**Kick-off: AC servo motor, 3 kW**

Builders of plate shears, milling machines and gantries buy this size of motor from our stock and bolt it to axes that they already have. Their fitters also order single replacements, so it must fit existing machines, cables and drives without adapters. We plan 10,000 a year.

**Ratings**
- 3 kW at 1500 rpm (19.1 N m), 57.3 N m peak, 3000 rpm at most.
- The drive gives three phases at 220 V: 19.4 A continuous, 58.2 A for a few seconds.
- A million position steps a turn, sent serially. From any rest position it must start with at least 40 N m, with no battery and no homing movement.
- Rotor inertia below 65 kg cm².
- Shaft load 1470 N across, at the middle of the shaft end, and 490 N along. Bearing life 20,000 h at 1500 rpm.
- Axes are horizontal or balanced; no holding is needed with the power off.

**Fixed interfaces**
- Flange 180 mm square, four 13.5 mm holes on a 200 mm circle for M12 screws, pilot 114.3 h7, 4 mm high.
- Shaft end 35 h6, 79 mm long, 73 mm usable, key 10 × 8 × 63, M12 end thread.
- Plugs on customers' cables: MIL-DTL-5015 24-11 for power, 20-29 for signals, both entering from above.

**Limits**
- At most 225 mm behind the mounting face and 155 mm above the shaft axis, without plugs. The other three sides stay within the flange's outline.
- At most 21 kg, so that two people can place it.
- Workshop dust and coolant spray, IP65 with plugs fitted, air up to 40 °C.
- Winding to frame withstands 1.5 kV for a minute.

We wind, machine, press, mould and paint in house. Regular suppliers cover castings of every kind, forgings, extrusions, sheet metal, sintered parts, springs, rubber, plastics and assembled electronics.

---

## What the ratings ask of the air gap and shaft

Rated torque is 3000 W / 157 rad/s = 19.1 N m. With a 100 mm stator bore and an 80 mm stack, the shear stress in the gap is 19.1 / (2π · 0.05² · 0.08) = 15 kPa, and 46 kPa at peak. I accept that for a magnet rotor without forced cooling.

The bearings' middles lie 18 and 135 mm behind the mounting face. The side load acts 39.5 mm in front of it, so the front bearing carries 1470 · 174.5 / 117 = 2.19 kN and the rear one 0.72 kN. Bending in the circlip groove, the shaft's sharpest notch, is 1470 · 48.5 / 5177 = 14 MPa; even five times that is far below the 250 MPa or so that C45 bears in reversed bending.

## Choices that set the layout

| Choice | Taken | Alternative | Why it loses |
|---|---|---|---|
| Proportions | bore 100, stack 80 | bore 120, stack 56 | Core and magnets rise from 45 to 65 kg cm²; with shaft and rings that exceeds the limit |
| Winding | one coil on each of 12 teeth | overlapping coils | Ends of about 30 mm instead of 13 make the body about 236 mm long |
| Housing | aluminium extrusion | cast iron | 2.4 kg becomes about 6.4 kg, and the motor about 22.5 kg |
| Cooling | grooves and fins | fan on the shaft | It stops when the motor holds torque at standstill |
| Encoder | own bearings | disc on the motor's shaft | Lines are 0.046 mm apart at R15; bearing play of 0.02 mm is nearly half of that |

Behind the face the lengths add up to 40 to the stack, 80 of stack, 27 to the housing's end, 9 of pad and 46 of cover: 202 mm.

## Twelve coils on a 220 V drive

Each coil has 35 turns of 1.6 mm wire. Two neighbours are in series, two such pairs in parallel, and the phases meet in a star. I estimate 20.6 N m at 19.4 A with magnets at 80 °C. That gives (20.6 / 19.4) / √3 · 314 = 193 V between leads at 3000 rpm, and about 206 V cold. Four coils in series would double this and exceed the supply.

A mean turn is about 0.225 m, so a coil, and with this connection also a phase, has 0.067 Ω. Copper loss is 3 · 19.4² · 0.067 = 76 W cold, about 105 W hot.

Film liners insulate the slots. They stand 2.5 mm out of the stack in ears that lap behind the tooth insulators' guards, so the bare steel edge doesn't face the winding.

## A rotor that runs smoothly

Ten poles and twelve slots cog every 6°. Two magnet rows 3° apart cancel the main part. The core's keyway lies 1.5° off a pole, so one lamination serves both packs, the rear one turned over.

Magnets reach R49 and a 0.3 mm glass band R49.3, which leaves a 0.7 mm gap. At 3000 rpm a 28 g magnet pulls with 0.028 · 0.046 · 314² = 127 N. Ten of them put 10 · 127 / 2π / (0.3 · 40) = 17 MPa into the band.

## Holding the shaft while the frame grows

A 6208 at the front locates the shaft. A 6206 at the rear floats, pushed forward by a 120 N wave washer. An inward 490 N passes through the circlip and bearing to the retainer: (490 − 120) / 3 = 123 N on each M4 screw. Steel liners limit how far the aluminium opens round the outer rings, but the front one's 0.08 mm of shrink is too little: with the frame at 100 °C (60 K above 40 °C air) heat takes 11·10⁻⁶ · 84 · 80 = 0.074 mm, and tolerances up to 0.022 mm. It must be increased to about 0.12 mm before release, and the liner's bore turned 0.02 mm larger to match.

The housing is shrunk 0.2 mm onto the stack. At the same 100 °C it outgrows the steel by 11·10⁻⁶ · 165 · 80 = 0.145 mm, and the seat's tolerance can take 0.02 mm, so 0.035 mm of grip remains, less the stack's own tolerance, which must still be set. A pin is the second lock.

## Knowing the rotor's angle at power-up

The glass disc has 2048 lines, each divided by 512: 1,048,576 steps. One pole track would leave an error of up to 90 electrical degrees, and no torque there. Three tracks, 120° apart, give six sectors and at most 30°. With 0.1 mm of edge error that becomes 32°, so 57.3 · cos 32° = 48.6 N m remains.

A centre screw clamps the encoder on the shaft's stub. A thin spring plate stops its body from turning but lets it follow the shaft.

## Pieces, materials and processes

| Piece | Material | Process, and what it asks |
|---|---|---|
| Housing | 6063-T6 | extruded, bored; all grooves run lengthwise |
| Front flange | A356 | gravity die-cast, turned; 6.5 mm web with ribs |
| Rear shield, encoder cover, pedestal | A380 | die-cast, machined at seats; draft throughout |
| Laminations | M400-50A, 0.5 mm | stamped; 1.6 million of each a year |
| Shaft | C45 | turned, seal track hardened, seats ground; run-outs for the wheel |
| Bearing liners | C45 | turned from tube; oversize bores, as shrinking closes them |
| Bearing retainer | S235 | stamped, zinc plated |
| Balance rings | 304 | stamped, bored |
| Tooth insulators, connection ring | PBT-GF30 V0 | moulded |
| Dust ring | PBT-GF30 | moulded |
| Liners, separators, labels | PET | die-cut |
| Phase and star bars | copper | flat wire bent on edge |
| Encoder body, hub | 6061-T6, 303 | turned; each one's bearing seats in one chucking |
| Spring plate | 301 | stamped, wings cranked |
| Gaskets | NBR | die-cut |
| Boards | FR4 | etched and populated |

Bought are the winding wire, magnets, glass banding tape, bearings, fluororubber shaft seal, O-rings, keys, stator pin, circlips, wave washer, code disc, lamp, receptacles, small connectors, leads, earth terminal with its lock washer, and screws.

## Leads with room to open the motor

Three phase leads rise from the connection ring through a 20 × 26 mm window into the pedestal. Earth has its own screw in the housing. Slack lets the power receptacle lift by 25 mm. The signal harness loops behind the encoder and ends in a latching plug, so the cover comes off with its receptacle.

## Order of assembly

1. Bond the stack, line and cap it, wind it, fit ring and bars, solder and impregnate.
2. Pin the housing, heat it to 130 °C and slide the stator in from the rear.
3. Build the rotor, press it through the flange's bearing, then fit circlip and seal.
4. Guide the rotor in on a fixture, because the magnets pull sideways. Fit the rear shield.
5. Fit earth lead, pedestal and power receptacle.
6. Clamp the encoder on, store its offset from the magnets, plug in the harness and close the cover. Press in the drive key, and stick on the labels last.

## Check against the brief

| Target | Verdict |
|---|---|
| 19.1 N m rated | To be tested; estimate 20.6 N m. Heating in 40 °C air without a fan is part of that test |
| 57.3 N m peak | To be tested; estimate 57.8 N m with magnets at 80 °C |
| 3000 rpm | To be tested; 206 V cold against 220 V, and up to 206 · 84 / 80 = 216 V once the stack is lengthened for peak torque |
| A million steps | To be tested: 2048 · 512 = 1,048,576, but the division rests on the controller's program |
| Start with 40 N m | 48.6 N m calculated from the rated peak; to be tested with it |
| Inertia below 65 kg cm² | Met: core 33 + magnets 12 + shaft 5 + rings 3, about 53–55 |
| 1470 N across, 490 N along, bearing life 20,000 h | Marginal, to be tested: (29 / 2.2)³ · 10⁶ / 90,000 = about 25,000 h at the front under the side load alone, but only about 20,000 h if 490 N pulls outward as well (equivalent load about 2.4 kN). The 6208 must be ordered with a dynamic rating of at least 30 kN, which rules out some makers: (30 / 2.4)³ · 10⁶ / 90,000 = about 21,700 h |
| Flange, shaft end, receptacles | Met: 180 square, 13.5 holes on 200, pilot 114.3 h7 × 4; shaft 35 h6 × 79, 73 usable, key 10 × 8 × 63, M12; 24-11 and 20-29 facing up. M12 cap screws fit, but not with 24 mm washers |
| Existing cables and drives | Not shown: the buyer must give the pin assignment and serial protocol to compare |
| 225 mm behind the face | Met: 202 mm |
| 155 mm above the axis | Met: 90 + 25.3 + 0.8 + 22 = 138 mm |
| Other sides within the flange | Only nominally: housing, rear shield and flange are all 180 mm wide, so housing and shield must be drawn narrower or with a minus tolerance only |
| 21 kg | Met: about 18.5 kg |
| No holding with the power off | No brake is fitted, so the unpowered shaft holds no load |
| IP65, 1.5 kV | To be tested |

Weak spots, of which all but the last stay open:
- Peak torque has a margin of about 1%, and hotter magnets use it up, from about 88 °C. Before release the stack must grow by 2 to 4 mm, to be worked out from the peak torque measured with the magnets as hot as the heat test makes them; each 2 mm adds 2.5% of torque, but also about 5 V at 3000 rpm, so 6 mm would pass the drive's 220 V. The model doesn't have this change yet: its stack is still 80 mm long.
- Near 3000 rpm little voltage is left to drive current, so high torque isn't available there. What remains with the longer stack must be worked out and put to the buyer.
- A load at the very tip of the shaft raises the front bearing's load to 2.7 kN and cuts its life to about 15,000 h. The data sheet must place the load at the middle.
- The mounting screws have 10.7 mm of room round their centres. An 18 mm cap head fits, but a 24 mm washer doesn't. A 20 mm one (ISO 7092) does; will the buyer's fitters use it?
- Whole stator rings must be wound through 4 mm slot mouths, which is slower than winding loose segments.

design.py (build123d, millimetres) builds the pieces and their assembly, and ends with product, the parts list, where each made piece names the folder of its shop programs. Its other words: bodies: what moves as one, the first standing still; joins: how the copies of a body hold; joints: a tree, each at 0 in the pose drawn; cables: drawn only; order: each copy with the way it comes from, and how far; show: about six seconds of the product at work; stands: false if it is held, hung or bolted down; mounted: what a wall, door or bench holds; in_place: wound, tied or threaded where it sits; carries: the load of its use; yearly: how many are made in a year; spec: the ratings, loads, sizes and flows of such a product; drives: what moves each axis; tolerances: datums, sizes and fits that matter, by piece. Part 1 of 3:

FILE: design.py
"""AC servo motor, 3 kW at 1500 rpm, 180 mm flange: ten poles, twelve slots, optical encoder."""
import math

from build123d import *


# Round pieces are built with z along the shaft and y up. A station is a z from the mounting face, rearward negative.

# ---- Frame: flange F180 with pilot 114.3 h7 and holes on a circle of 200 (the Japanese servo standard) ----
SIDE = 180
AXIS_HEIGHT = SIDE / 2
FLANGE_T, FLANGE_CORNER = 20, 18
BOLT_CIRCLE, BOLT_HOLE = 200, 13.5
PILOT_D, PILOT_H = 114.3, 4
PILOT_RELIEF_W, PILOT_RELIEF = 4, 0.2
PILOT_STEPS = [(53, 2), (49.3, -0.5), (42.3, 1.8), (38, PILOT_H)]  # radius, and the level inside it
PILOT_CIRCLE, PILOT_HOLE, PILOT_HOLE_DEPTH = 92, 3.3, 6  # blind, so that no water gets in
TIE_CIRCLE, TIE_ANGLE = 185, 57
TIE_SCREW, TIE_LENGTH, TIE_HOLE, TIE_THREAD = 8, 25, 9, 22
TIE_BORE, TIE_BORE_DEPTH = 14, 8.5
FLANGE_WEB, FLANGE_RIB, FLANGE_RIBS = 6.5, 5, 6
FRONT_HUB_R, FRONT_BOSS_D = 47.5, 10
FLANGE_STOCK, FLANGE_BLEND, BOLT_CORE = 1.1, 1.5, 9  # gravity casting: stock for machining, inside corners, cored holes
FACE_STOCK, STOCK, DRAFT, BLEND = 0.8, 0.5, 2, 0.8  # die castings: stock for machining, draft, inside corners
CHAMFER = 0.5  # lead-in of seats

HOUSING_L, LOBE_W, BARREL_R = 127, 120, 89
LOBE_EDGE, LOBE_ROOT = 4, 8
GROOVE_W, GROOVE_FIRST, GROOVE_PITCH, GROOVES_ABOVE, GROOVES_BELOW, GROOVE_EDGE = 5, 18.5, 10, 4, 3, 0.5
HOUSING_REAR = -FLANGE_T - HOUSING_L
REGISTER_D, REGISTER_L, LAND_D = 166, 5.5, 162
SPIGOT_L, SPIGOT_PLAY, SPIGOT_INNER_R = 5, 0.04, 78.8
CORD, CORD_GROOVE_W, CORD_GROOVE_DEPTH, CORD_LAND = 1.5, 2.1, 1.15, 1.4  # O-rings
WINDOW_W, WINDOW_L, WINDOW_AT, WINDOW_CORNER = 26, 20, -131, 5.5  # way of the phase leads
STATOR_PIN_D, STATOR_PIN_L, STATOR_PIN_AT = 4, 8, -108
EARTH_SCREW, EARTH_LENGTH, EARTH_X, EARTH_Y = 4, 8, -115.4, -13.5
LUG_T, LUG_L, LUG_BARREL_R, LUG_ANGLE, EARTH_WASHER = 0.8, 10, 2.3, 65, (4.1, 7.6, 0.9)

SHIELD_T, SHIELD_WEB = 6, 4
FIN_PITCH, FINS, FIN_FIRST = 18, 17, 126
FIN_OUTER_R, FIN_INNER_R, FIN_H, FIN_TIP, FIN_DRAFT = 79.5, 55, 27, 2, 1.5
PAD_R, PAD_H = 51, 9
REAR_HUB_R, REAR_HUB_H, SHIELD_RIB, SHIELD_RIBS = 37.5, 21, 3, 6
ENCODER_WELL_D, ENCODER_WELL_FLOOR, ENCODER_SEAT, ENCODER_BOSS_D, SHAFT_PASSAGE_D = 69, 4, 10, 7.6, 21

LENGTH = 202
COVER_AT = HOUSING_REAR - PAD_H
COVER_L = LENGTH + COVER_AT
COVER_R, COVER_WALL, COVER_DRAFT = 40, 2.5, 1.5
FLUTES, FLUTE_R, FLUTE_DEPTH = 24, 7, 1.2
COVER_RIM_R, COVER_RIM_T, COVER_CIRCLE, COVER_SCREW_ANGLE = 49.5, 4, 91, 30
COVER_BORE_D = 76
BOSS_W, BOSS_TOP, BOSS_CORNER = 38.5, 59, 4
BOSS_ROOM, BOSS_POST_R, BOSS_POCKET, BOSS_POCKET_DEPTH = (34, 33), 3.2, (32, 14), 3
SIGNAL_AT = -179.5

POWER_AT = -123
PEDESTAL_H, PEDESTAL_W, PEDESTAL_CORNER, PEDESTAL_DRAFT = 25.3, 45, 3.5, 3
FOOT_L, FOOT_W, FOOT_T = 48, 55, 4
CHANNEL_W, CHANNEL_DEPTH, FOOT_GASKET_T = 43, 1.2, 1.5  # the foot stands on two rails, and squeezes its gasket between them by a fifth
FOOT_SCREW_X, FOOT_SCREW_Y, SCALLOP_R = 13, 24, 3.3
PANEL_L, PANEL_W = 22, 48
PEDESTAL_ROOM, PEDESTAL_POST_R, PEDESTAL_ROOF, PEDESTAL_HOLE = (41, 37), 4, 3, 36.5
SMALL_SCREW, SMALL_LENGTH, SMALL_HOLE, SMALL_THREAD = 3, 10, 3.4, 7.2
GASKET_T, GASKET_SET = 1, 0.8  # free, and as squeezed
LEAD_SLOT, GASKET_BRIDGE = (10, 22.4), 5  # the gasket keeps the leads off the window's edges

# Box receptacles MIL-DTL-5015: coupling thread (UNEF, 18 to the inch), flange, its holes, rear barrel
POWER_SHELL = dict(thread=38.1, flange=44.5, pitch=34.9, hole=3.7, barrel=35)
SIGNAL_SHELL = dict(thread=31.75, flange=38.1, pitch=29.4, hole=3.2, barrel=28.6)
SHELL_FLANGE_T, SHELL_H, SHELL_WALL, SHELL_BARREL_L, SHELL_INSERT_TOP, SHELL_LEAD = 3, 22, 2.2, 6, 6, 25.4 / 18
PHASE_PIN_D, POWER_PIN_D, SIGNAL_PIN_D, PIN_CUP_L = 3.6, 2.4, 1.6, 4
PHASE_PINS = [(0, -8.4), (0, 0), (0, 8.4)]  # D, E, F
POWER_PINS = [(x, y) for x in (-7.6, 7.6) for y in (-6.3, 0, 6.3)]  # G is the last
SIGNAL_RINGS = [(9.4, "ABCDEFGHJKLM"), (4.4, "NPRST")]  # radius, pins

LABEL_T, RATING_LABEL, RATING_LABEL_AT, WARNING_LABEL = 0.2, (28, 52), -72, (40, 30)

# ---- Stator: twelve teeth with one coil each ----
STACK_FRONT, STACK_L, LAMINATION_T = -40, 80, 0.5
STACK_REAR = STACK_FRONT - STACK_L
LAMINATIONS = round(STACK_L / LAMINATION_T)
STATOR_D, STATOR_BORE, SLOTS = 165, 100, 12
STATOR_SHRINK = 0.2  # the housing outgrows the stack by 0.1 at working heat
TOOTH_W, SHOE_BACK, YOKE_FACE, SLOT_MOUTH, SLOT_CORNER = 14, 52.5, 72.5, 4, 1
NOTCH_W, NOTCH_DEPTH = 4.2, 2
HALF_SLOT = 180 / SLOTS
FILM_T, LINER_LIP, SEPARATOR_L, SEPARATOR_R = 0.25, 6.5, 100, (55.5, 74.5)  # the liner's lips shut the slot's mouth after winding
CAP_T, SKIRT_T, SKIRT_L, SKIRT_PLAY = 2, 0.8, 3, 0.1
GUARD_T, INNER_GUARD, OUTER_GUARD, PLASTIC_DRAFT = 2, (24.4, 8), (33.6, 14), 0.6  # guards: width, height
SKIRT_NEAR, SKIRT_FAR = INNER_GUARD[0] / 2 - 0.5, OUTER_GUARD[0] / 2 - 0.5  # where the skirts end on shoe and yoke
EAR_H, EAR_LAP, EAR_PLAY = 2.5, 2.5, 0.3  # the liner's ears stand out of the stack and lap behind the guards, to keep the winding from the steel's edge
WIRE_D, TURNS = 1.6, 35
COIL_INSET = FILM_T + SKIRT_PLAY + SKIRT_T
COIL_INNER, COIL_OUTER, COIL_WINDOW = SHOE_BACK + COIL_INSET, YOKE_FACE - COIL_INSET, TOOTH_W + 2 * COIL_INSET
RING_AT = STACK_REAR - OUTER_GUARD[1]
RING_FLOOR, RING_RIB, RING_RIM, RING_RIB_H, RING_OUTER_R, RING_SKIRT_L = 1.8, 2.6, 1.2, 1.9, 77.6, 2.5  # ribs keep the phases 2.8 apart in air and 4 along the plastic
BAR_W, BAR_T, BAR_PLAY, BAR_HOLE = 3.2, 1.3, 0.2, 1.7
BAR_R = {name: COIL_OUTER - WIRE_D / 2 - k * (BAR_W + BAR_PLAY + RING_RIB) for name, k in (("N", 3), ("U", 2), ("V", 1), ("W", 0))}
# Teeth, by their angle, whose coils end on each bar; two neighbours are wound in series from one wire, the second the other way round
COIL_PAIRS = {"U": [(0, 30), (210, 180)], "V": [(120, 150), (330, 300)], "W": [(240, 270), (90, 60)]}
BAR_TEETH = {"U": (0, 210), "V": (-30, 120), "W": (90, 240), "N": (30, 60, 150, 180, 270, 300)}
BAR_SPAN = {"U": (-6, 216), "V": (-36, 126), "W": (60, 246), "N": (24, 306)}
LEAD_D, SIGNAL_WIRE_D = 3.2, 1
LEAD_BOWS, EARTH_LOOP_R = {"U": -10, "V": 16.5, "W": 10}, 15.5  # slack that lets the power receptacle lift by 25
HARNESS_BEND, HARNESS_LOOP_R, HARNESS_LOOP_Y = 3.3, 9, -10  # slack that lets the cover come off

# ---- Rotor: shaft end 35 h6 with keyway DIN 6885 ----
SHAFT_D, SHAFT_L, SHAFT_USABLE, SHAFT_FILLET = 35, 79, 73, 1.5
KEY_W, KEY_H, KEY_L, KEYWAY_DEPTH, KEY_ANGLE, KEY_PRESS = 10, 8, 63, 5, 197, 0.03  # keyways are P9
END_THREAD, END_THREAD_L = 12, 25
SEAL_D, SEAL_OD, SEAL_W, SEAL_TOP = 40, 65, 8, 3.5
TRACK_D, SEAL_LIP_BORE = 39.96, 60
FRONT_BEARING, FRONT_BEARING_AT = (40, 80, 18), -9  # 6208
REAR_BEARING, REAR_BEARING_AT = (30, 62, 16), -127  # 6206
SEAT_FIT, FLOAT_PLAY = 0.01, 0.02  # k5 on the shaft and H6 round the locating ring; G6 round the floating one
LINER_WALL, LINER_SUNK, LINER_LIP_T, LINER_LIP_BORE = 2, 0.2, 1.5, 51
LINER_SHRINK, FRONT_CLOSES, REAR_CLOSES = 0.08, 0.04, 0.03  # a liner's bore closes as it is shrunk in, and is turned so much larger
FRONT_SHOULDER_D, RETAINER_NIP = 70, 0.2  # the bearing may be 0.12 under its width
RETAINER_D, RETAINER_BORE, RETAINER_T = 104, 71, 3
RETAINER_CIRCLE, RETAINER_SCREW, RETAINER_LENGTH, RETAINER_HOLE, RETAINER_THREAD = 92, 4, 12, 4.5, 11
WAVE_D, WAVE_BORE, WAVE_T, WAVE_H, WAVE_PRESS = 61.6, 52.3, 0.7, 2.8, 0.15  # its room, and how far it is drawn into each seat
FRONT_CLIP = dict(t=1.75, groove=37.5, slot=1.85, lug=6, back=4.4, hole=2.5, wide=5, gap=5.6)  # DIN 471
COLLAR_D, CORE_SEAT_D, CORE_PRESS, REAR_SHOULDER_D, TAIL_D = 50, 45, 0.06, 37, 20
UNDERCUT_W, UNDERCUT = 2.5, 0.3  # run-out for the grinding wheel
CORE_R, POLES, SKEW, POLE_RIB_W, POLE_RIB_H = 44.5, 10, 3, 2, 0.9
CORE_HOLE, CORE_HOLE_CIRCLE = 6.5, 64  # lightening holes: the rotor's inertia is 55 kg cm2
CORE_KEY_W, CORE_KEY_H, CORE_KEY_L, CORE_KEYWAY_DEPTH = 8, 7, 70, 4
MAGNET_T, MAGNET_EDGE, MAGNET_ARC, BAND_T = 4.5, 1.5, 33, 0.3
BALANCE_D, BALANCE_T, BALANCE_HOLES, BALANCE_HOLE, BALANCE_CIRCLE = 92, 3, 12, 6, 76

# ---- Encoder: its z runs rearward from its seat in the shield ----
ENCODER_AT = HOUSING_REAR - ENCODER_SEAT
BODY_AT, BODY_PAD, BODY_PAD_Y = 4.5, 0.8, 13.5  # the body stands on two pads, so that the plate gives both ways
PLATE_T, PLATE_BEND_R, PLATE_LEG_X = 0.3, 1.2, 23.8
PLATE_RISE = BODY_AT - BODY_PAD
PLATE_R, PLATE_BORE, WING_W, WING_END = 20, 25, 14, 31.8
FOOT_CIRCLE, FOOT_SLOT_ARC, FOOT_LENGTH = 57, 8, 6
BODY_D, BODY_L, BODY_STEP_D, BODY_STEP, BODY_SHOULDER_D = 50, 12, 46, 1.8, 19
BODY_REAR = BODY_AT + BODY_L
EDGE = 0.3  # chamfers of the encoder's turned pieces
ENCODER_BEARING = (12, 21, 5)  # 6801
ENCODER_CLIP = dict(t=1, groove=11.5, slot=1.1, lug=3.3, back=1.8, hole=1.7, wide=3.4, gap=3.3)
TINY_SCREW, TINY_LENGTH, TINY_LONG, TINY_HOLE, TINY_THREAD = 2, 5, 16, 2.2, 5.5
PLATE_SCREWS = [(0, 16), (0, -16)]
HUB_FRONT, HUB_SHOULDER_D, HUB_FLANGE_D, HUB_SOCKET_END, HUB_WEB_END, HUB_END = 1, 14, 18, 12, 16, 21
STUB_D, STUB_L, STUB_PLAY, HUB_HEAD_BORE = 8, 10.5, 0.02, 8
CENTRE_SCREW, CENTRE_LENGTH, CENTRE_HOLE, CENTRE_THREAD = 4, 12, 4.5, 9.5
BOARD_T, BOARD_AT, BOARD_BORE, BOARD_CIRCLE = 1, 28, 10, 41
DISC_D, DISC_T, TRACK_R = 35, 1, 15
SENSOR_H, READ_GAP = 1, 0.4  # the lines face the sensor; their shadow fades out 1.2 behind them
DISC_AT = BODY_REAR + BOARD_T + SENSOR_H + READ_GAP
DETECTOR_R, DETECTOR_ARC, DETECTOR_SCREW_R, DETECTOR_SCREW_ANGLE = (11, 22.3), 50, 20, 40
HEADER_R, HEADER_PINS, HEADER_PITCH, HEADER_HOLE = 19.8, 8, 1.27, 0.65
RELIEF_X, RELIEF_L, RELIEF_W, RELIEF_DEPTH, RELIEF_CORNER = -17, 9.5, 13, 1.5, 2.5
DUST_RING_AT = BODY_REAR - 1.5
DUST_RING_H = BOARD_AT - DUST_RING_AT
DUST_BOSS_D, SHELF_T, SHELF_W = 4.4, 1.8, 16.5
LED_D, LED_L, LED_RIM_D, LED_RIM_T, LED_PITCH, LED_HOLE, LED_SUNK, LED_BOSS_D, LED_BOSS_L = 4.7, 4.8, 5.4, 0.5, 2.54, 0.8, 1.2, 7.2, 5.5
SOCKET_PINS, SOCKET_PITCH, SOCKET_SIZE, SOCKET_Y = 5, 1.25, (9.5, 4.05, 4.25), 20.5  # JST GH, side entry

PITCH = {2: 0.4, 3: 0.5, 4: 0.7, 8: 1.25, 12: 1.75}  # ISO coarse threads
TAP_DRILL = {2: 1.6, 3: 2.5, 4: 3.3, 8: 6.8, 12: 10.2}
BASE = (Align.CENTER, Align.CENTER, Align.MIN)
HANG = (Align.CENTER, Align.CENTER, Align.MAX)


def polar(r, angle):
    return r * math.cos(math.radians(angle)), r * math.sin(math.radians(angle))


def circle_of(d, count, first=0):
    return [polar(d / 2, first + 360 * k / count) for k in range(count)]


def corners(a, b):
    return [(a, b), (-a, b), (-a, -b), (a, -b)]


def lean(length, angle=DRAFT):
    return length * math.tan(math.radians(angle))


def turned_by(point, angle):
    c, s = polar(1, angle)
    return point[0] * c - point[1] * s, point[0] * s + point[1] * c


def outline(points, plane=Plane.XZ):
    """A closed outline through points (a, b), or (a, b, radius) at a rounded corner."""
    with BuildSketch(plane) as section:
        with BuildLine():
            Polyline(*[p[:2] for p in points], close=True)
        make_face()
        for a, b, radius in (p for p in points if len(p) > 2):
            fillet(section.vertices().sort_by_distance((a, b, 0))[0], radius)
    return section.sketch


def edges_at(part, z):
    return part.edges().filter_by(lambda e: all(abs((e @ t).Z - z) < 0.001 for t in (0, 0.5, 1)))


def from_axis(edge):
    return math.hypot((edge @ 0.5).X, (edge @ 0.5).Y)


def drill_depth(d, thread):
    return thread + 2 * PITCH[d]


def tapped(d, thread):
    """The room of a blind tapped hole, from z = 0 down."""
    with BuildPart() as hole:
        Cylinder(d / 2, thread, align=HANG)
        Cylinder(TAP_DRILL[d] / 2, drill_depth(d, thread), align=HANG)
    return hole.part


def spigot(d, root, way):
    """Outline of a spigot for a bore d, from its root to its tip, with the O-ring's groove and a lead-in."""
    r, floor = (d - SPIGOT_PLAY) / 2, d / 2 - CORD_GROOVE_DEPTH
    steps = [(r, 0), (r, CORD_LAND), (floor, CORD_LAND), (floor, CORD_LAND + CORD_GROOVE_W), (r, CORD_LAND + CORD_GROOVE_W), (r, SPIGOT_L - CHAMFER), (r - CHAMFER, SPIGOT_L)]
    return [(x, root + way * z) for x, z in steps]


BOLT_HOLES = circle_of(BOLT_CIRCLE, 4, 45)
TIE_HOLES = circle_of(TIE_CIRCLE, 4, TIE_ANGLE)
PILOT_HOLES, RETAINER_HOLES = circle_of(PILOT_CIRCLE, 3, 90), circle_of(RETAINER_CIRCLE, 3, 90)
PILOT_FLOOR = min(level for _, level in PILOT_STEPS)
COVER_HOLES = circle_of(COVER_CIRCLE, 3, COVER_SCREW_ANGLE)
ENCODER_HOLES = circle_of(FOOT_CIRCLE, 2)
BOARD_HOLES = circle_of(BOARD_CIRCLE, 3)
DETECTOR_HOLES = [polar(DETECTOR_SCREW_R, 180 + way * DETECTOR_SCREW_ANGLE) for way in (1, -1)]
HEADER_HOLES = [(-HEADER_R, HEADER_PITCH * ((HEADER_PINS - 1) / 2 - k)) for k in range(HEADER_PINS)]
LED_HOLES = [(-TRACK_R, way * LED_PITCH / 2) for way in (1, -1)]
FOOT_HOLES = corners(FOOT_SCREW_X, FOOT_SCREW_Y)
POWER_HOLES = corners(POWER_SHELL["pitch"] / 2, POWER_SHELL["pitch"] / 2)
SIGNAL_HOLES = corners(SIGNAL_SHELL["pitch"] / 2, SIGNAL_SHELL["pitch"] / 2)
SIGNAL_PINS = {letter: p for r, letters in SIGNAL_RINGS for letter, p in zip(letters, circle_of(2 * r, len(letters)))}
SEAL_FLOOR = SEAL_TOP - SEAL_W
RETAINER_AT = FRONT_BEARING_AT - FRONT_BEARING[2]
FRONT_HUB_END = RETAINER_AT + RETAINER_NIP
FRONT_LINER_D, REAR_LINER_D = FRONT_BEARING[1] + 2 * LINER_WALL, REAR_BEARING[1] + 2 * LINER_WALL
WAVE_AT = REAR_BEARING_AT - REAR_BEARING[2] - WAVE_H
REAR_FLOOR = WAVE_AT - LINER_LIP_T - HOUSING_REAR


# ================================================================ Frame

def flange_casting():
    """The front flange as it leaves the gravity die, with stock on the faces that are turned."""
    stock, blend = FLANGE_STOCK, FLANGE_BLEND
    back, hub_end, r = -FLANGE_T - stock, FRONT_HUB_END - stock, PILOT_D / 2 + stock
    tip, ring = -FLANGE_T - SPIGOT_L, REGISTER_D / 2 + stock
    hub_l = -FLANGE_WEB - hub_end
    with BuildPart() as flange:
        with BuildSketch(Plane.XY.offset(back)):
            RectangleRounded(SIDE, SIDE, FLANGE_CORNER)
        extrude(amount=stock - back, taper=1)
        revolve(outline([(0, 0), (r + 3, 0), (r + 3, stock), (r + 0.3, stock, blend), (r, PILOT_H), (0, PILOT_H)]), Axis.Z)
        revolve(outline([(0, back), (ring + 0.2, back), (ring, tip), (0, tip)]), Axis.Z)
        # Hollow back round the bearing hub, with ribs and the retainer's bosses
        revolve(outline([(0, tip), (FRONT_HUB_R, tip), (FRONT_HUB_R, hub_end), (0, hub_end)]), Axis.Z)
        revolve(outline([(FRONT_HUB_R, hub_end), (SPIGOT_INNER_R, hub_end), (SPIGOT_INNER_R - lean(hub_l, 2.5), -FLANGE_WEB, 3), (FRONT_HUB_R + lean(hub_l, 2.5), -FLANGE_WEB, 3)]), Axis.Z, mode=Mode.SUBTRACT)
        with Locations(*[(x, y, hub_end) for x, y in RETAINER_HOLES]):
            Cone(FRONT_BOSS_D / 2, FRONT_BOSS_D / 2 + lean(hub_l, 2.5), hub_l, align=BASE)
        with BuildSketch(Plane.XY.offset(-FLANGE_WEB)):
            with PolarLocations((FRONT_HUB_R + SPIGOT_INNER_R) / 2, FLANGE_RIBS, 30):
                Rectangle(SPIGOT_INNER_R - FRONT_HUB_R + 3, FLANGE_RIB)
        extrude(amount=FLANGE_WEB - FLANGE_T + 2, taper=2.5)
        # Stepped recess in the pilot
        steps, level = [], PILOT_H
        for radius, inside in PILOT_STEPS:
            steps += [(radius, level), (radius - 0.3, inside, blend)] if inside < level else [(radius, level, blend), (radius - 0.3, inside)]
            level = inside
        revolve(outline(steps), Axis.Z, mode=Mode.SUBTRACT)
        # Cored seats of the seal and the bearing, and cored mounting holes
        seal, liner, lip, shoulder = SEAL_OD / 2 - stock, FRONT_LINER_D / 2 - stock, SEAL_LIP_BORE / 2, FRONT_SHOULDER_D / 2
        revolve(outline([(0, PILOT_H), (seal, PILOT_H), (seal - 0.4, SEAL_FLOOR + stock), (lip + 0.2, SEAL_FLOOR + stock), (lip, -FLANGE_WEB - 0.5), (shoulder - 0.2, -FLANGE_WEB - 0.5, blend),
                         (shoulder, FRONT_BEARING_AT - stock), (liner - 0.8, FRONT_BEARING_AT - stock, blend), (liner, hub_end), (0, hub_end)]), Axis.Z, mode=Mode.SUBTRACT)
        with Locations(*[(x, y, back) for x, y in BOLT_HOLES]):
            Cone(BOLT_CORE / 2 - lean(FLANGE_T), BOLT_CORE / 2, stock - back, align=BASE, mode=Mode.SUBTRACT)
    return flange.part


FLANGE_FACE_CUT = [(PILOT_D / 2 - CHAMFER, PILOT_H), (PILOT_D / 2, PILOT_H - CHAMFER), (PILOT_D / 2, -PILOT_RELIEF), (PILOT_D / 2 + PILOT_RELIEF_W, 0)]
FLANGE_SEAL_CUT = [(SEAL_OD / 2 + 0.4, PILOT_H), (SEAL_OD / 2, PILOT_H - 1.1), (SEAL_OD / 2, SEAL_FLOOR)]
FLANGE_SEAT_CUT = [(FRONT_LINER_D / 2 + CHAMFER, FRONT_HUB_END), (FRONT_LINER_D / 2, FRONT_HUB_END + CHAMFER), (FRONT_LINER_D / 2, FRONT_BEARING_AT)]
FLANGE_SPIGOT = spigot(REGISTER_D, -FLANGE_T, -1)


def make_front_flange():
    with BuildPart() as flange:
        add(flange_casting())
        revolve(outline([*FLANGE_FACE_CUT, (SIDE, 0), (SIDE, PILOT_H)]), Axis.Z, mode=Mode.SUBTRACT)
        revolve(outline([*FLANGE_SEAL_CUT, (0, SEAL_FLOOR), (0, PILOT_H)]), Axis.Z, mode=Mode.SUBTRACT)
        revolve(outline([*FLANGE_SPIGOT, (SIDE, FLANGE_SPIGOT[-1][1]), (SIDE, -FLANGE_T)]), Axis.Z, mode=Mode.SUBTRACT)
        revolve(outline([*FLANGE_SEAT_CUT, (0, FRONT_BEARING_AT), (0, FRONT_HUB_END - 2), (FRONT_HUB_R + 8, FRONT_HUB_END - 2), (FRONT_HUB_R + 8, FRONT_HUB_END)]), Axis.Z, mode=Mode.SUBTRACT)
        with Locations(*BOLT_HOLES):
            Hole(BOLT_HOLE / 2)
        with Locations(*TIE_HOLES):
            CounterBoreHole(TIE_HOLE / 2, TIE_BORE / 2, TIE_BORE_DEPTH)
        with Locations(*[(x, y, PILOT_FLOOR) for x, y in PILOT_HOLES]):
            Hole(PILOT_HOLE / 2, PILOT_HOLE_DEPTH)
        with Locations(*[Pos(x, y, FRONT_HUB_END) * Rot(180, 0, 0) for x, y in RETAINER_HOLES]):
            add(tapped(RETAINER_SCREW, RETAINER_THREAD), mode=Mode.SUBTRACT)
    return flange.part


def frame_outline():
    """The cross round the barrel that housing and rear shield share."""
    with BuildSketch() as cross:
        Rectangle(SIDE, LOBE_W)
        Rectangle(LOBE_W, SIDE)
        Circle(BARREL_R)
        fillet(cross.vertices().filter_by(lambda v: math.hypot(v.X, v.Y) < BARREL_R + 0.1), LOBE_ROOT)
        fillet(cross.vertices().filter_by(lambda v: max(abs(v.X), abs(v.Y)) > SIDE / 2 - 0.1), LOBE_EDGE)
    return cross.sketch


def housing_section():
    """The extruded profile: seven grooves a side, alike when turned by half a turn."""
    levels = [GROOVE_FIRST + k * GROOVE_PITCH for k in range(GROOVES_ABOVE)] + [-GROOVE_FIRST - k * GROOVE_PITCH for k in range(GROOVES_BELOW)]
    with BuildSketch() as grooves:
        with Locations(*[(way * SIDE / 2, way * y) for way in (1, -1) for y in levels]):
            Rectangle(SIDE / 2, GROOVE_W)
        Circle(BARREL_R, mode=Mode.SUBTRACT)
    with BuildSketch() as section:
        add(frame_outline())
        add(grooves.sketch, mode=Mode.SUBTRACT)
        fillet(section.vertices().filter_by(lambda v: abs(v.Y) < max(levels) + GROOVE_W), GROOVE_EDGE)
        Circle(LAND_D / 2, mode=Mode.SUBTRACT)
    return section.sketch


STATOR_SEAT_R, STATOR_STOP = (STATOR_D - STATOR_SHRINK) / 2, STACK_FRONT - HOUSING_REAR
HOUSING_REAR_CUT = [(REGISTER_D / 2 + 0.4, 0), (REGISTER_D / 2, 1), (REGISTER_D / 2, REGISTER_L), (STATOR_SEAT_R, REGISTER_L + 1), (STATOR_SEAT_R, STATOR_STOP)]
HOUSING_FRONT_CUT = [(REGISTER_D / 2 + 0.4, HOUSING_L), (REGISTER_D / 2, HOUSING_L - 1), (REGISTER_D / 2, HOUSING_L - REGISTER_L)]


def make_housing():
    top = Plane((0, SIDE / 2, -HOUSING_REAR), x_dir=(0, 0, 1), z_dir=(0, 1, 0))  # x: station, y: across
    with BuildPart() as housing:
        extrude(housing_section(), HOUSING_L)
        revolve(outline([*HOUSING_REAR_CUT, (0, STATOR_STOP), (0, 0)]), Axis.Z, mode=Mode.SUBTRACT)
        revolve(outline([*HOUSING_FRONT_CUT, (0, HOUSING_L - REGISTER_L), (0, HOUSING_L)]), Axis.Z, mode=Mode.SUBTRACT)
        with Locations(*[Pos(x, y, HOUSING_L) for x, y in TIE_HOLES], *[Pos(x, y) * Rot(180, 0, 0) for x, y in TIE_HOLES]):
            add(tapped(TIE_SCREW, TIE_THREAD), mode=Mode.SUBTRACT)
        with BuildSketch(top):
            with Locations((WINDOW_AT, 0)):
                RectangleRounded(WINDOW_L, WINDOW_W, WINDOW_CORNER)
        extrude(amount=-SIDE / 4, mode=Mode.SUBTRACT)
        with Locations(top):
            with Locations(*[(POWER_AT + x, y) for x, y in FOOT_HOLES]):
                add(tapped(SMALL_SCREW, SMALL_THREAD), mode=Mode.SUBTRACT)
            with Locations((STATOR_PIN_AT, 0)):
                Hole((STATOR_PIN_D - SEAT_FIT) / 2, SIDE / 4)
            with Locations((EARTH_X, EARTH_Y)):
                Hole(EARTH_SCREW / 2, SIDE / 4)
    return housing.part


def shield_casting():
    """The rear shield as it leaves the die; z = 0 is the face that lies on the housing."""
    ring, floor, sunk, hub_top = REGISTER_D / 2 + STOCK, SHIELD_WEB - SHIELD_T, SHIELD_WEB - PAD_H, REAR_HUB_H
    pad, nose, tip = -PAD_H - STOCK, COVER_BORE_D / 2 + STOCK, -PAD_H - SPIGOT_L
    with BuildPart() as shield:
        with BuildSketch(Plane.XY.offset(FACE_STOCK)):
            add(frame_outline())
        extrude(amount=-SHIELD_T - FACE_STOCK, taper=DRAFT)
        revolve(outline([(0, 0), (ring + 0.2, 0), (ring, SPIGOT_L), (0, SPIGOT_L)]), Axis.Z)
        # Pad and spigot for the encoder cover
        revolve(outline([(0, floor), (PAD_R + 2, floor), (PAD_R + 2, -SHIELD_T), (PAD_R + 0.3, -SHIELD_T, 0.8), (PAD_R, pad), (nose + 0.2, pad), (nose, tip), (0, tip)]), Axis.Z)
        # Dish round the bearing hub, with ribs, and bosses behind the cover's screws
        Cylinder(REAR_HUB_R + 2, hub_top, align=BASE)
        revolve(outline([(REAR_HUB_R, hub_top), (SPIGOT_INNER_R + 1, hub_top), (SPIGOT_INNER_R, SPIGOT_L), (SPIGOT_INNER_R - 0.5, floor, 1.5), (PAD_R - 2, floor, 1), (PAD_R - 4, sunk, 1.5),
                         (REAR_HUB_R + lean(hub_top - sunk), sunk, 1.5)]), Axis.Z, mode=Mode.SUBTRACT)
        with Locations(*[(x, y, sunk) for x, y in COVER_HOLES]):
            Cone(3.6, 3.2, 1 - sunk, align=BASE)
        with BuildSketch(Plane.XY.offset(sunk)):
            with PolarLocations((REAR_HUB_R + SPIGOT_INNER_R) / 2, SHIELD_RIBS, COVER_SCREW_ANGLE):
                Rectangle(SPIGOT_INNER_R - REAR_HUB_R + 3, SHIELD_RIB + 0.8)
        extrude(amount=SPIGOT_L - sunk - 1, taper=3.5)
        # The well in which the encoder stands on two bosses
        well = ENCODER_WELL_D / 2 - STOCK
        revolve(outline([(0, tip), (well + 0.2, tip), (well - 0.4, -ENCODER_WELL_FLOOR, 1), (0, -ENCODER_WELL_FLOOR)]), Axis.Z, mode=Mode.SUBTRACT)
        with BuildSketch(Plane.XY.offset(-ENCODER_WELL_FLOOR)):
            with PolarLocations(FOOT_CIRCLE / 2, 2):
                Circle(ENCODER_BOSS_D / 2)
                Rectangle(ENCODER_BOSS_D, SHIELD_RIB, align=(Align.MIN, Align.CENTER))
        extrude(amount=ENCODER_WELL_FLOOR - ENCODER_SEAT - STOCK, taper=4)
        # Cooling fins
        spread = 2 * lean(FIN_H, FIN_DRAFT)
        with BuildSketch(Plane.XY.offset(-SHIELD_T)):
            with PolarLocations((FIN_OUTER_R + FIN_INNER_R) / 2, FINS, FIN_FIRST, FINS * FIN_PITCH):
                RectangleRounded(FIN_OUTER_R - FIN_INNER_R + spread, FIN_TIP + spread, spread / 2 + 0.6)
        extrude(amount=-FIN_H, taper=FIN_DRAFT)
        fillet(edges_at(shield, -SHIELD_T).filter_by(lambda e: FIN_INNER_R - 2 < from_axis(e) < FIN_OUTER_R + 2), BLEND)
        # Cored bearing seat and shaft passage
        seat, passage = REAR_LINER_D / 2 - STOCK, SHAFT_PASSAGE_D / 2
        revolve(outline([(0, hub_top), (seat + 0.25, hub_top), (seat - 0.5, REAR_FLOOR + STOCK, 0.6), (passage + 0.4, REAR_FLOOR + STOCK), (passage, -ENCODER_WELL_FLOOR), (0, -ENCODER_WELL_FLOOR)]), Axis.Z, mode=Mode.SUBTRACT)
    return shield.part


SHIELD_SPIGOT = spigot(REGISTER_D, 0, 1)
SHIELD_NOSE = spigot(COVER_BORE_D, -PAD_H, -1)
SHIELD_SEAT_CUT = [(REAR_LINER_D / 2 + CHAMFER, REAR_HUB_H), (REAR_LINER_D / 2, REAR_HUB_H - CHAMFER), (REAR_LINER_D / 2, REAR_FLOOR)]


def make_rear_shield():
    tip = -PAD_H - SPIGOT_L
    with BuildPart() as shield:
        add(shield_casting())
        revolve(outline([*SHIELD_SPIGOT, (SIDE, SPIGOT_L), (SIDE, 0)]), Axis.Z, mode=Mode.SUBTRACT)
        revolve(outline([*SHIELD_SEAT_CUT, (0, REAR_FLOOR), (0, REAR_HUB_H)]), Axis.Z, mode=Mode.SUBTRACT)
        revolve(outline([*SHIELD_NOSE, (PAD_R + 1, tip), (PAD_R + 1, -PAD_H)]), Axis.Z, mode=Mode.SUBTRACT)
        with Locations((0, 0, tip)):
            Cylinder(ENCODER_WELL_D / 2, -ENCODER_SEAT - tip, align=BASE, mode=Mode.SUBTRACT)
        with Locations(*TIE_HOLES):
            Hole(TIE_HOLE / 2)
        with Locations(*[Pos(x, y, -PAD_H) * Rot(180, 0, 0) for x, y in COVER_HOLES]):
            add(tapped(SMALL_SCREW, SMALL_THREAD), mode=Mode.SUBTRACT)
        with Locations(*[Pos(x, y, -ENCODER_SEAT) * Rot(180, 0, 0) for x, y in ENCODER_HOLES]):
            add(tapped(SMALL_SCREW, FOOT_LENGTH + 0.5), mode=Mode.SUBTRACT)
    return shield.part


BOSS_PLANE = Plane((0, BOSS_TOP, SIGNAL_AT - COVER_AT), x_dir=(0, 0, 1), z_dir=(0, 1, 0))


def cover_room():
    """The inside of the encoder cover, as its core forms it."""
    end, r = COVER_WALL - COVER_L, COVER_R - FLUTE_DEPTH - COVER_WALL
    with BuildPart() as room:
        revolve(outline([(0, FACE_STOCK), (r + lean(COVER_L, COVER_DRAFT), FACE_STOCK), (r, end, 2), (0, end)]), Axis.Z)
    return room.part


def boss_pocket():
    """Keeps the wall between the cover's seat and the boss's room even."""
    with BuildPart() as pocket:
        with BuildSketch(Plane.XY.offset(FACE_STOCK)):
            with Locations((0, BOSS_TOP - COVER_WALL - BOSS_POCKET[1] / 2)):
                RectangleRounded(*BOSS_POCKET, 2)
        extrude(amount=-BOSS_POCKET_DEPTH - FACE_STOCK, taper=5)
        fillet(pocket.edges().group_by(Axis.Z)[0], 1)
    return pocket.part


def boss_room():
    """The way from the signal receptacle into the cover, as the slide forms it."""
    with BuildPart() as room:
        with BuildSketch(BOSS_PLANE.offset(STOCK)) as mouth:
            Rectangle(*BOSS_ROOM)
            with Locations(*SIGNAL_HOLES):
                Circle(BOSS_POST_R, mode=Mode.SUBTRACT)
            fillet(mouth.vertices(), 1.5)
        extrude(amount=-BOSS_TOP / 2 - 2, taper=DRAFT)
    return room.part


def cover_casting():
    """The encoder cover as it leaves the die; z = 0 is its seat."""
    flare, side = lean(COVER_L, COVER_DRAFT), lean(COVER_L, 0.8)
    with BuildPart() as boss:
        for z, half in ((FACE_STOCK, BOSS_W / 2 + side), (-COVER_L, BOSS_W / 2)):
            add(outline([(-half, 0), (half, 0), (half, BOSS_TOP + STOCK), (-half, BOSS_TOP + STOCK)], Plane.XY.offset(z)))
        loft()
        fillet(boss.edges().filter_by(Axis.Y).group_by(Axis.Z)[0], BOSS_CORNER)
    with BuildPart() as cover:
        with Locations((0, 0, -COVER_L)):
            Cone(COVER_R, COVER_R + flare, COVER_L, align=BASE)
            with PolarLocations(COVER_R + FLUTE_R - FLUTE_DEPTH, FLUTES, 180 / FLUTES):
                Cylinder(FLUTE_R, 3 * COVER_L, rotation=(0, COVER_DRAFT, 0), mode=Mode.SUBTRACT)
        revolve(outline([(0, FACE_STOCK), (COVER_RIM_R, FACE_STOCK), (COVER_RIM_R - 0.25, -COVER_RIM_T, 0.8), (0, -COVER_RIM_T)]), Axis.Z)
        fillet(edges_at(cover, -COVER_RIM_T).filter_by(lambda e: from_axis(e) < COVER_R + 2), 0.6)
        add(boss.part)
        add(cover_room(), mode=Mode.SUBTRACT)
        add(boss_room(), mode=Mode.SUBTRACT)
        add(boss_pocket(), mode=Mode.SUBTRACT)
    return cover.part


COVER_BORE_CUT = [(COVER_BORE_D / 2 + 0.4, 0), (COVER_BORE_D / 2, -1), (COVER_BORE_D / 2, -REGISTER_L)]


def make_encoder_cover():
    with BuildPart() as cover:
        add(cover_casting())
        split(bisect_by=Plane.XY, keep=Keep.BOTTOM)
        split(bisect_by=BOSS_PLANE, keep=Keep.BOTTOM)
        revolve(outline([*COVER_BORE_CUT, (0, -REGISTER_L), (0, 0)]), Axis.Z, mode=Mode.SUBTRACT)
        with Locations(*COVER_HOLES):
            Hole(SMALL_HOLE / 2, COVER_RIM_T + 1)
        with Locations(BOSS_PLANE), Locations(*SIGNAL_HOLES):
            add(tapped(SMALL_SCREW, SMALL_THREAD), mode=Mode.SUBTRACT)
    return cover.part


def pedestal_room():
    """The inside of the pedestal: a box with a post in each corner."""
    with BuildPart() as room:
        with BuildSketch(Plane.XY.offset(-FACE_STOCK)) as floor:
            Rectangle(*PEDESTAL_ROOM)
            with Locations(*POWER_HOLES):
                Circle(PEDESTAL_POST_R - 0.5, mode=Mode.SUBTRACT)
            fillet(floor.vertices(), 1.5)
        extrude(amount=PEDESTAL_H - PEDESTAL_ROOF + FACE_STOCK, taper=DRAFT)
        fillet(room.edges().group_by(Axis.Z)[-1], 0.6)
    return room.part


def pedestal_casting():
    """The power pedestal as it leaves the die; z = 0 is its foot."""
    top = PEDESTAL_H + STOCK
    spread = 2 * lean(top - FOOT_T, PEDESTAL_DRAFT)
    with BuildPart() as pedestal:
        with BuildSketch(Plane.XY.offset(FOOT_T)):
            RectangleRounded(PEDESTAL_W + spread, PEDESTAL_W + spread, PEDESTAL_CORNER + spread / 2)
            RectangleRounded(PANEL_L, PANEL_W + spread, 2)
        extrude(amount=top - FOOT_T, taper=PEDESTAL_DRAFT)
        with Locations(*[(x, y, FOOT_T) for x, y in FOOT_HOLES]):
            Cone(SCALLOP_R, SCALLOP_R + lean(top - FOOT_T, 1.5), top - FOOT_T, align=BASE, mode=Mode.SUBTRACT)
        with BuildSketch(Plane.XY.offset(-FACE_STOCK)):
            RectangleRounded(FOOT_L, FOOT_W, PEDESTAL_CORNER + 0.5)
        extrude(amount=FOOT_T + FACE_STOCK, taper=PEDESTAL_DRAFT)
        add(pedestal_room(), mode=Mode.SUBTRACT)
        with Locations((0, 0, top)):
            Cone(PEDESTAL_HOLE / 2 - 0.5, PEDESTAL_HOLE / 2, PEDESTAL_ROOF + STOCK, align=HANG, mode=Mode.SUBTRACT)
    return pedestal.part


def make_pedestal():
    with BuildPart() as pedestal:
        add(pedestal_casting())
        split(bisect_by=Plane.XY, keep=Keep.TOP)
        split(bisect_by=Plane.XY.offset(PEDESTAL_H), keep=Keep.BOTTOM)
        Box(2 * FOOT_L, CHANNEL_W, CHANNEL_DEPTH, align=BASE, mode=Mode.SUBTRACT)
        with Locations(*[(x, y, FOOT_T) for x, y in FOOT_HOLES]):
            Cylinder(SMALL_HOLE / 2, FOOT_T, align=HANG, mode=Mode.SUBTRACT)
        with Locations(*[(x, y, PEDESTAL_H) for x, y in POWER_HOLES]):
            add(tapped(SMALL_SCREW, SMALL_THREAD), mode=Mode.SUBTRACT)
    return pedestal.part


def make_pedestal_gasket():
    """A slot over the window for the phase leads, and an opening round the earth terminal."""
    slot = WINDOW_AT - POWER_AT
    opening = slot + LEAD_SLOT[0] / 2 + GASKET_BRIDGE
    with BuildPart() as gasket:
        with BuildSketch():
            RectangleRounded(FOOT_L - 0.4, CHANNEL_W - 0.4, 1)
            with Locations((slot, 0)):
                RectangleRounded(*LEAD_SLOT, LEAD_D / 2, mode=Mode.SUBTRACT)
            with Locations((opening, 0)):
                RectangleRounded(PEDESTAL_ROOM[0] / 2 - opening, PEDESTAL_ROOM[1], 5, align=(Align.MIN, Align.CENTER), mode=Mode.SUBTRACT)
        extrude(amount=FOOT_GASKET_T)
    return gasket.part


def shell_gasket(shell):
    with BuildPart() as gasket:
        with BuildSketch():
            RectangleRounded(shell["flange"] + 0.5, shell["flange"] + 0.5, 3.5)
            Circle(shell["barrel"] / 2 + 0.5, mode=Mode.SUBTRACT)
            with GridLocations(shell["pitch"], shell["pitch"], 2, 2):
                Circle(1.55, mode=Mode.SUBTRACT)
        extrude(amount=GASKET_T)
    return gasket.part


def make_power_gasket():
    return shell_gasket(POWER_SHELL)


def make_signal_gasket():
    return shell_gasket(SIGNAL_SHELL)


def label(size):
    with BuildPart() as sheet:
        with BuildSketch():
            RectangleRounded(*size, 1)
        extrude(amount=LABEL_T)
    return sheet.part


def make_rating_label():
    return label(RATING_LABEL)


def make_warning_label():
    return label(WARNING_LABEL)


FRONT_LINER = ((FRONT_LINER_D + LINER_SHRINK) / 2, (FRONT_BEARING[1] + SEAT_FIT + FRONT_CLOSES) / 2, FRONT_BEARING_AT - FRONT_HUB_END - LINER_SUNK)  # radii and length
REAR_LINER = ((REAR_LINER_D + LINER_SHRINK) / 2, (REAR_BEARING[1] + FLOAT_PLAY + REAR_CLOSES) / 2, REAR_HUB_H - REAR_FLOOR)


def make_front_liner():
    r, bore, length = FRONT_LINER
    with BuildPart() as liner:
        revolve(outline([(bore + CHAMFER, 0), (r, 0), (r, length - CHAMFER), (r - CHAMFER, length), (bore, length), (bore, CHAMFER)]), Axis.Z)
    return liner.part


def make_rear_liner():
    (r, bore, length), lip = REAR_LINER, LINER_LIP_BORE / 2
    with BuildPart() as liner:
        revolve(outline([(lip, 0), (r - CHAMFER, 0), (r, CHAMFER), (r, length), (bore + CHAMFER, length), (bore, length - CHAMFER), (bore, LINER_LIP_T), (lip, LINER_LIP_T)]), Axis.Z)
    return liner.part


def make_retainer():
    with BuildPart() as retainer:
        with BuildSketch():
            Circle(RETAINER_D / 2)
            Circle(RETAINER_BORE / 2, mode=Mode.SUBTRACT)
            with Locations(*RETAINER_HOLES):
                Circle(RETAINER_HOLE / 2, mode=Mode.SUBTRACT)
        extrude(amount=RETAINER_T)
    return retainer.part


# ================================================================ Stator

def slot_corners(inset, lip):
    """Corners of the slot that lies on +x, inset from the steel: from lip along one shoe's back, round the yoke, to the other."""
    flank, shoe, yoke = TOOTH_W / 2 + inset, SHOE_BACK + inset, YOKE_FACE - inset
    side = [turned_by(p, -HALF_SLOT) for p in ((shoe, TOOTH_W / 2 + lip), (shoe, flank), (yoke, flank))]
    return [*side, (yoke / math.cos(math.radians(HALF_SLOT)), 0), *[(x, -y) for x, y in reversed(side)]]

def slot_outline():
    """One slot with its mouth, which runs out into the bore."""
    c, s = polar(1, HALF_SLOT)
    points = slot_corners(0, (SHOE_BACK * s - SLOT_MOUTH / 2) / c - TOOTH_W / 2)
    mouth = STATOR_BORE / 2 - 1
    return [(mouth, -SLOT_MOUTH / 2), points[0], *[(*p, SLOT_CORNER) for p in points[1:-1]], points[-1], (mouth, SLOT_MOUTH / 2)]


def make_stator_lamination():
    with BuildPart() as lamination:
        with BuildSketch():
            Circle(STATOR_D / 2)
            Circle(STATOR_BORE / 2, mode=Mode.SUBTRACT)
            with PolarLocations(0, SLOTS, HALF_SLOT):
                add(outline(slot_outline(), Plane.XY), mode=Mode.SUBTRACT)
            with Locations((0, STATOR_D / 2)):
                RectangleRounded(NOTCH_W, 2 * NOTCH_DEPTH, 0.4, mode=Mode.SUBTRACT)
        extrude(amount=LAMINATION_T)
    return lamination.part


def make_slot_liner():
    """Lips and floor run on as ears past both ends of the stack; between them the liner ends under the tooth insulators."""
    outer, inner = slot_corners(0, LINER_LIP), slot_corners(FILM_T, LINER_LIP)[::-1]
    folded = lambda points, r: [points[0], *[(*p, r) for p in points[1:-1]], points[-1]]
    near, far = SKIRT_NEAR - EAR_LAP, SKIRT_FAR - EAR_LAP
    notch = [(SHOE_BACK - 1, 0), (YOKE_FACE + 1, 0), (YOKE_FACE + 1, far), (COIL_OUTER, far), (COIL_INNER, near), (SHOE_BACK - 1, near)]
    with BuildPart() as liner:
        extrude(outline(folded(outer, SLOT_CORNER) + folded(inner, SLOT_CORNER - FILM_T), Plane.XY.offset(-EAR_H)), STACK_L + 2 * EAR_H, dir=(0, 0, 1))
        for z in (-EAR_H, STACK_L):
            for way in (1, -1):
                extrude(outline([turned_by((x, way * y), -way * HALF_SLOT) for x, y in notch], Plane.XY.offset(z)), EAR_H, dir=(0, 0, 1), mode=Mode.SUBTRACT)
    return liner.part


def make_phase_separator():
    with BuildPart() as separator:
        with BuildSketch():
            RectangleRounded(SEPARATOR_R[1] - SEPARATOR_R[0], SEPARATOR_L, 1)
        extrude(amount=FILM_T)
    return separator.part


def ear_rebates():
    """The room that the liners' ears take behind both ends of both guards."""
    with BuildPart() as rebates:
        with BuildSketch():
            for x, end in ((COIL_INNER - SKIRT_T - GUARD_T / 2, SKIRT_NEAR), (COIL_OUTER + SKIRT_T + GUARD_T / 2, SKIRT_FAR)):
                with Locations(*[(x, way * (end - EAR_PLAY)) for way in (1, -1)]):
                    Rectangle(GUARD_T, 2 * EAR_LAP)
        extrude(amount=EAR_H + EAR_PLAY, taper=PLASTIC_DRAFT)
    return rebates.part


def make_tooth_insulator():
    """Caps the end of the tooth on +x; z = 0 lies on the stack. Its skirts lap the slot liners along shoe, flank and yoke."""
    with BuildPart() as cap:
        half = COIL_WINDOW / 2
        extrude(outline([(-half, 0), (half, 0), (half, CAP_T, CAP_T - 0.1), (-half, CAP_T, CAP_T - 0.1)], Plane.YZ.offset(COIL_INNER - 1)), COIL_OUTER - COIL_INNER + 2, dir=(1, 0, 0))
        for x, (width, height) in ((COIL_INNER - GUARD_T / 2, INNER_GUARD), (COIL_OUTER + GUARD_T / 2, OUTER_GUARD)):
            with BuildSketch():
                with Locations((x, 0)):
                    RectangleRounded(GUARD_T, width, 0.5)
            extrude(amount=height, taper=PLASTIC_DRAFT)
        add(ear_rebates(), mode=Mode.SUBTRACT)
        shoe, yoke, flank = COIL_INNER - SKIRT_T, COIL_OUTER + SKIRT_T, half - SKIRT_T
        near, far = SKIRT_NEAR, SKIRT_FAR
        skirt = [(shoe, near), (shoe, flank, SKIRT_T), (yoke, flank, SKIRT_T), (yoke, far), (COIL_OUTER, far), (COIL_OUTER, half), (COIL_INNER, half), (COIL_INNER, near)]
        for way in (1, -1):
            extrude(outline([(x, way * y, *corner) for x, y, *corner in skirt], Plane.XY), SKIRT_L, dir=(0, 0, -1))
    return cap.part


def coil_build(x):
    """How thick the winding lies at x along the tooth: it fills its half of the slot."""
    return lean(x, HALF_SLOT) - FILM_T / 2 / math.cos(math.radians(HALF_SLOT)) - COIL_WINDOW / 2


def make_coil():
    """The turns round the tooth on +x, as one body; z = 0 is the middle of the stack."""
    length = STACK_L + 2 * CAP_T
    with BuildPart() as coil:
        for x in (COIL_INNER, COIL_OUTER):
            with BuildSketch(Plane.YZ.offset(x)):
                RectangleRounded(COIL_WINDOW + 2 * coil_build(x), length + 2 * coil_build(x), CAP_T + coil_build(x))
        loft()
        with BuildSketch(Plane.YZ):
            RectangleRounded(COIL_WINDOW, length, CAP_T - 0.1)
        extrude(amount=STATOR_D, mode=Mode.SUBTRACT)
    return coil.part


def bar_holes(name):
    return [polar(BAR_R[name], angle) for angle in BAR_TEETH[name]]


def make_connection_ring():
    """Four grooves for the bars, open toward -z; z = 0 lies on the insulators' outer guards."""
    half, floor, crest = (BAR_W + BAR_PLAY) / 2, -RING_FLOOR, -RING_FLOOR - RING_RIB_H
    inner, skirt = BAR_R["N"] - half - RING_RIM, math.hypot(COIL_OUTER + GUARD_T, OUTER_GUARD[0] / 2)
    grooves = [p for r in BAR_R.values() for p in ((r - half, crest), (r - half, floor), (r + half, floor), (r + half, crest))]
    rim = BAR_R["W"] + half + RING_RIM
    with BuildPart() as ring:
        revolve(outline([(inner, 0), (inner + 0.1, crest), *grooves, (rim, crest), (rim, floor, 0.5), (RING_OUTER_R, floor, 0.5), (RING_OUTER_R, RING_SKIRT_L), (skirt + 0.3, RING_SKIRT_L), (skirt, 0)]), Axis.Z)
        with BuildSketch():
            with PolarLocations(skirt - 0.3, 3, 90 + HALF_SLOT):
                Rectangle(2.4, 4.2)  # lugs between two guards clock the ring
        extrude(amount=RING_SKIRT_L)
        with Locations(*[p for name in BAR_R for p in bar_holes(name)]):
            Hole(BAR_HOLE / 2 + 0.2)
    return ring.part


def bus_bar(name):
    """Flat copper wire, bent on edge."""
    first, last = BAR_SPAN[name]
    with BuildPart() as bar:
        with BuildSketch(Plane.XZ.rotated((0, 0, first))):
            with Locations((BAR_R[name], BAR_T / 2)):
                Rectangle(BAR_W, BAR_T)
        revolve(axis=Axis.Z, revolution_arc=last - first)
        with Locations(*bar_holes(name)):
            Hole(BAR_HOLE / 2)
    return bar.part


def make_phase_bar_u():
    return bus_bar("U")


def make_phase_bar_v():
    return bus_bar("V")


def make_phase_bar_w():
    return bus_bar("W")


def make_star_bar():
    return bus_bar("N")


# ================================================================ Rotor

def shaft_profile(stock=0.0):
    """Radius and station from the shaft's end to the encoder's stub; stock is left on the seats for grinding."""
    end, track = SHAFT_D / 2 + stock, TRACK_D / 2 + stock
    front, rear = (FRONT_BEARING[0] + SEAT_FIT) / 2 + stock, (REAR_BEARING[0] + SEAT_FIT) / 2 + stock
    core, stub = (CORE_SEAT_D + CORE_PRESS) / 2 + stock, (STUB_D - STUB_PLAY) / 2
    step, groove, collar = SHAFT_L - SHAFT_USABLE, FRONT_BEARING_AT + FRONT_CLIP["slot"], STACK_FRONT + BALANCE_T
    core_end, seat_end, tail_end = STACK_REAR - BALANCE_T - 2, REAR_BEARING_AT - REAR_BEARING[2] - 1, ENCODER_AT - HUB_FRONT
    front_cut, core_cut, rear_cut = FRONT_BEARING[0] / 2 - UNDERCUT, CORE_SEAT_D / 2 - UNDERCUT, REAR_BEARING[0] / 2 - UNDERCUT
    return [(end - 1, SHAFT_L), (end, SHAFT_L - 1), (end, step, SHAFT_FILLET), (TRACK_D / 2 - 0.7, step), (track, step - 2),
            (track, groove), (FRONT_CLIP["groove"] / 2, groove), (FRONT_CLIP["groove"] / 2, FRONT_BEARING_AT), (front, FRONT_BEARING_AT),
            (front, RETAINER_AT + UNDERCUT_W), (front_cut, RETAINER_AT + UNDERCUT_W - 1), (front_cut, RETAINER_AT, 0.5),
            (COLLAR_D / 2 - CHAMFER, RETAINER_AT), (COLLAR_D / 2, RETAINER_AT - CHAMFER), (COLLAR_D / 2, collar),
            (core_cut, collar, 0.5), (core_cut, collar - 0.8), (core, collar - 1.6), (core, core_end + 1.5), (CORE_SEAT_D / 2 - CHAMFER, core_end),
            (REAR_SHOULDER_D / 2, core_end, 1), (REAR_SHOULDER_D / 2, REAR_BEARING_AT),
            (rear_cut, REAR_BEARING_AT, 0.5), (rear_cut, REAR_BEARING_AT - UNDERCUT_W + 1), (rear, REAR_BEARING_AT - UNDERCUT_W), (rear, seat_end + 1), (REAR_BEARING[0] / 2 - CHAMFER, seat_end),
            (TAIL_D / 2, seat_end, 1), (TAIL_D / 2, tail_end + CHAMFER), (TAIL_D / 2 - CHAMFER, tail_end),
            (stub, tail_end, 0.4), (stub, tail_end - STUB_L + CHAMFER), (stub - CHAMFER, tail_end - STUB_L)]


SHAFT_REAR = ENCODER_AT - HUB_FRONT - STUB_L
KEYWAY_FLOOR, CORE_KEYWAY_FLOOR = SHAFT_D / 2 - KEYWAY_DEPTH, CORE_SEAT_D / 2 - CORE_KEYWAY_DEPTH
STACK_MIDDLE = STACK_FRONT - STACK_L / 2


def make_shaft():
    """Both keyways lie on +x."""
    with BuildPart() as shaft:
        revolve(outline([(0, SHAFT_L), *shaft_profile(), (0, SHAFT_REAR)]), Axis.Z)
        with BuildSketch(Plane.YZ.offset(KEYWAY_FLOOR)):
            with Locations((0, SHAFT_L)):
                SlotOverall(2 * KEY_L, KEY_W - KEY_PRESS, rotation=90)
        extrude(amount=KEY_H, mode=Mode.SUBTRACT)
        with BuildSketch(Plane.YZ.offset(CORE_KEYWAY_FLOOR)):
            with Locations((0, STACK_MIDDLE)):
                SlotOverall(CORE_KEY_L, CORE_KEY_W - KEY_PRESS, rotation=90)
        extrude(amount=CORE_KEY_H, mode=Mode.SUBTRACT)
        with Locations((0, 0, SHAFT_L)):
            add(tapped(END_THREAD, END_THREAD_L), mode=Mode.SUBTRACT)
            Cone(END_THREAD / 2, END_THREAD / 2 + CHAMFER, CHAMFER, align=HANG, mode=Mode.SUBTRACT)
        with Locations(Pos(0, 0, SHAFT_REAR) * Rot(180, 0, 0)):
            add(tapped(CENTRE_SCREW, CENTRE_THREAD), mode=Mode.SUBTRACT)
    return shaft.part


def make_rotor_lamination():
    """The keyway on +x is half the skew off a pole, so a pack that is turned over stands the whole skew apart."""
    with BuildPart() as lamination:
        with BuildSketch():
            Circle(CORE_R)
            with PolarLocations(CORE_R, POLES, SKEW / 2 + 180 / POLES):
                RectangleRounded(2 * POLE_RIB_H, POLE_RIB_W, 0.3)
            Circle(CORE_SEAT_D / 2, mode=Mode.SUBTRACT)
            with PolarLocations(CORE_HOLE_CIRCLE / 2, POLES):
                Circle(CORE_HOLE / 2, mode=Mode.SUBTRACT)
            with Locations((CORE_KEYWAY_FLOOR + CORE_KEY_H / 2 + 0.3, 0)):
                RectangleRounded(CORE_KEY_H, CORE_KEY_W + 0.05, 0.3, mode=Mode.SUBTRACT)
        extrude(amount=LAMINATION_T)
    return lamination.part


def make_magnet():
    """A loaf on +x, thick in the middle and thin at the edges."""
    seat = [polar(CORE_R, way * MAGNET_ARC / 2) for way in (-1, 0, 1)]
    crown = [polar(CORE_R + MAGNET_EDGE, MAGNET_ARC / 2), (CORE_R + MAGNET_T, 0), polar(CORE_R + MAGNET_EDGE, -MAGNET_ARC / 2)]
    with BuildPart() as magnet:
        with BuildSketch():
            with BuildLine():
                ThreePointArc(*seat)
                Line(seat[-1], crown[0])
                ThreePointArc(*crown)
                Line(crown[-1], seat[0])
            make_face()
        extrude(amount=STACK_L / 2, dir=(0, 0, 1))
    return magnet.part


def make_rotor_band():
    with BuildPart() as band:
        Cylinder(CORE_R + MAGNET_T + BAND_T, STACK_L, align=BASE)
        Hole(CORE_R + MAGNET_T)
    return band.part


def make_balance_ring():
    """Balancing putty goes into its holes."""
    with BuildPart() as ring:
        Cylinder(BALANCE_D / 2, BALANCE_T, align=BASE)
        Hole(CORE_SEAT_D / 2)
        chamfer(ring.edges().filter_by(lambda e: abs(e.radius - CORE_SEAT_D / 2) < 0.01 if e.geom_type == GeomType.CIRCLE else False).sort_by(Axis.Z)[-1], CHAMFER)
        with PolarLocations(BALANCE_CIRCLE / 2, BALANCE_HOLES):
            Hole(BALANCE_HOLE / 2)
    return ring.part
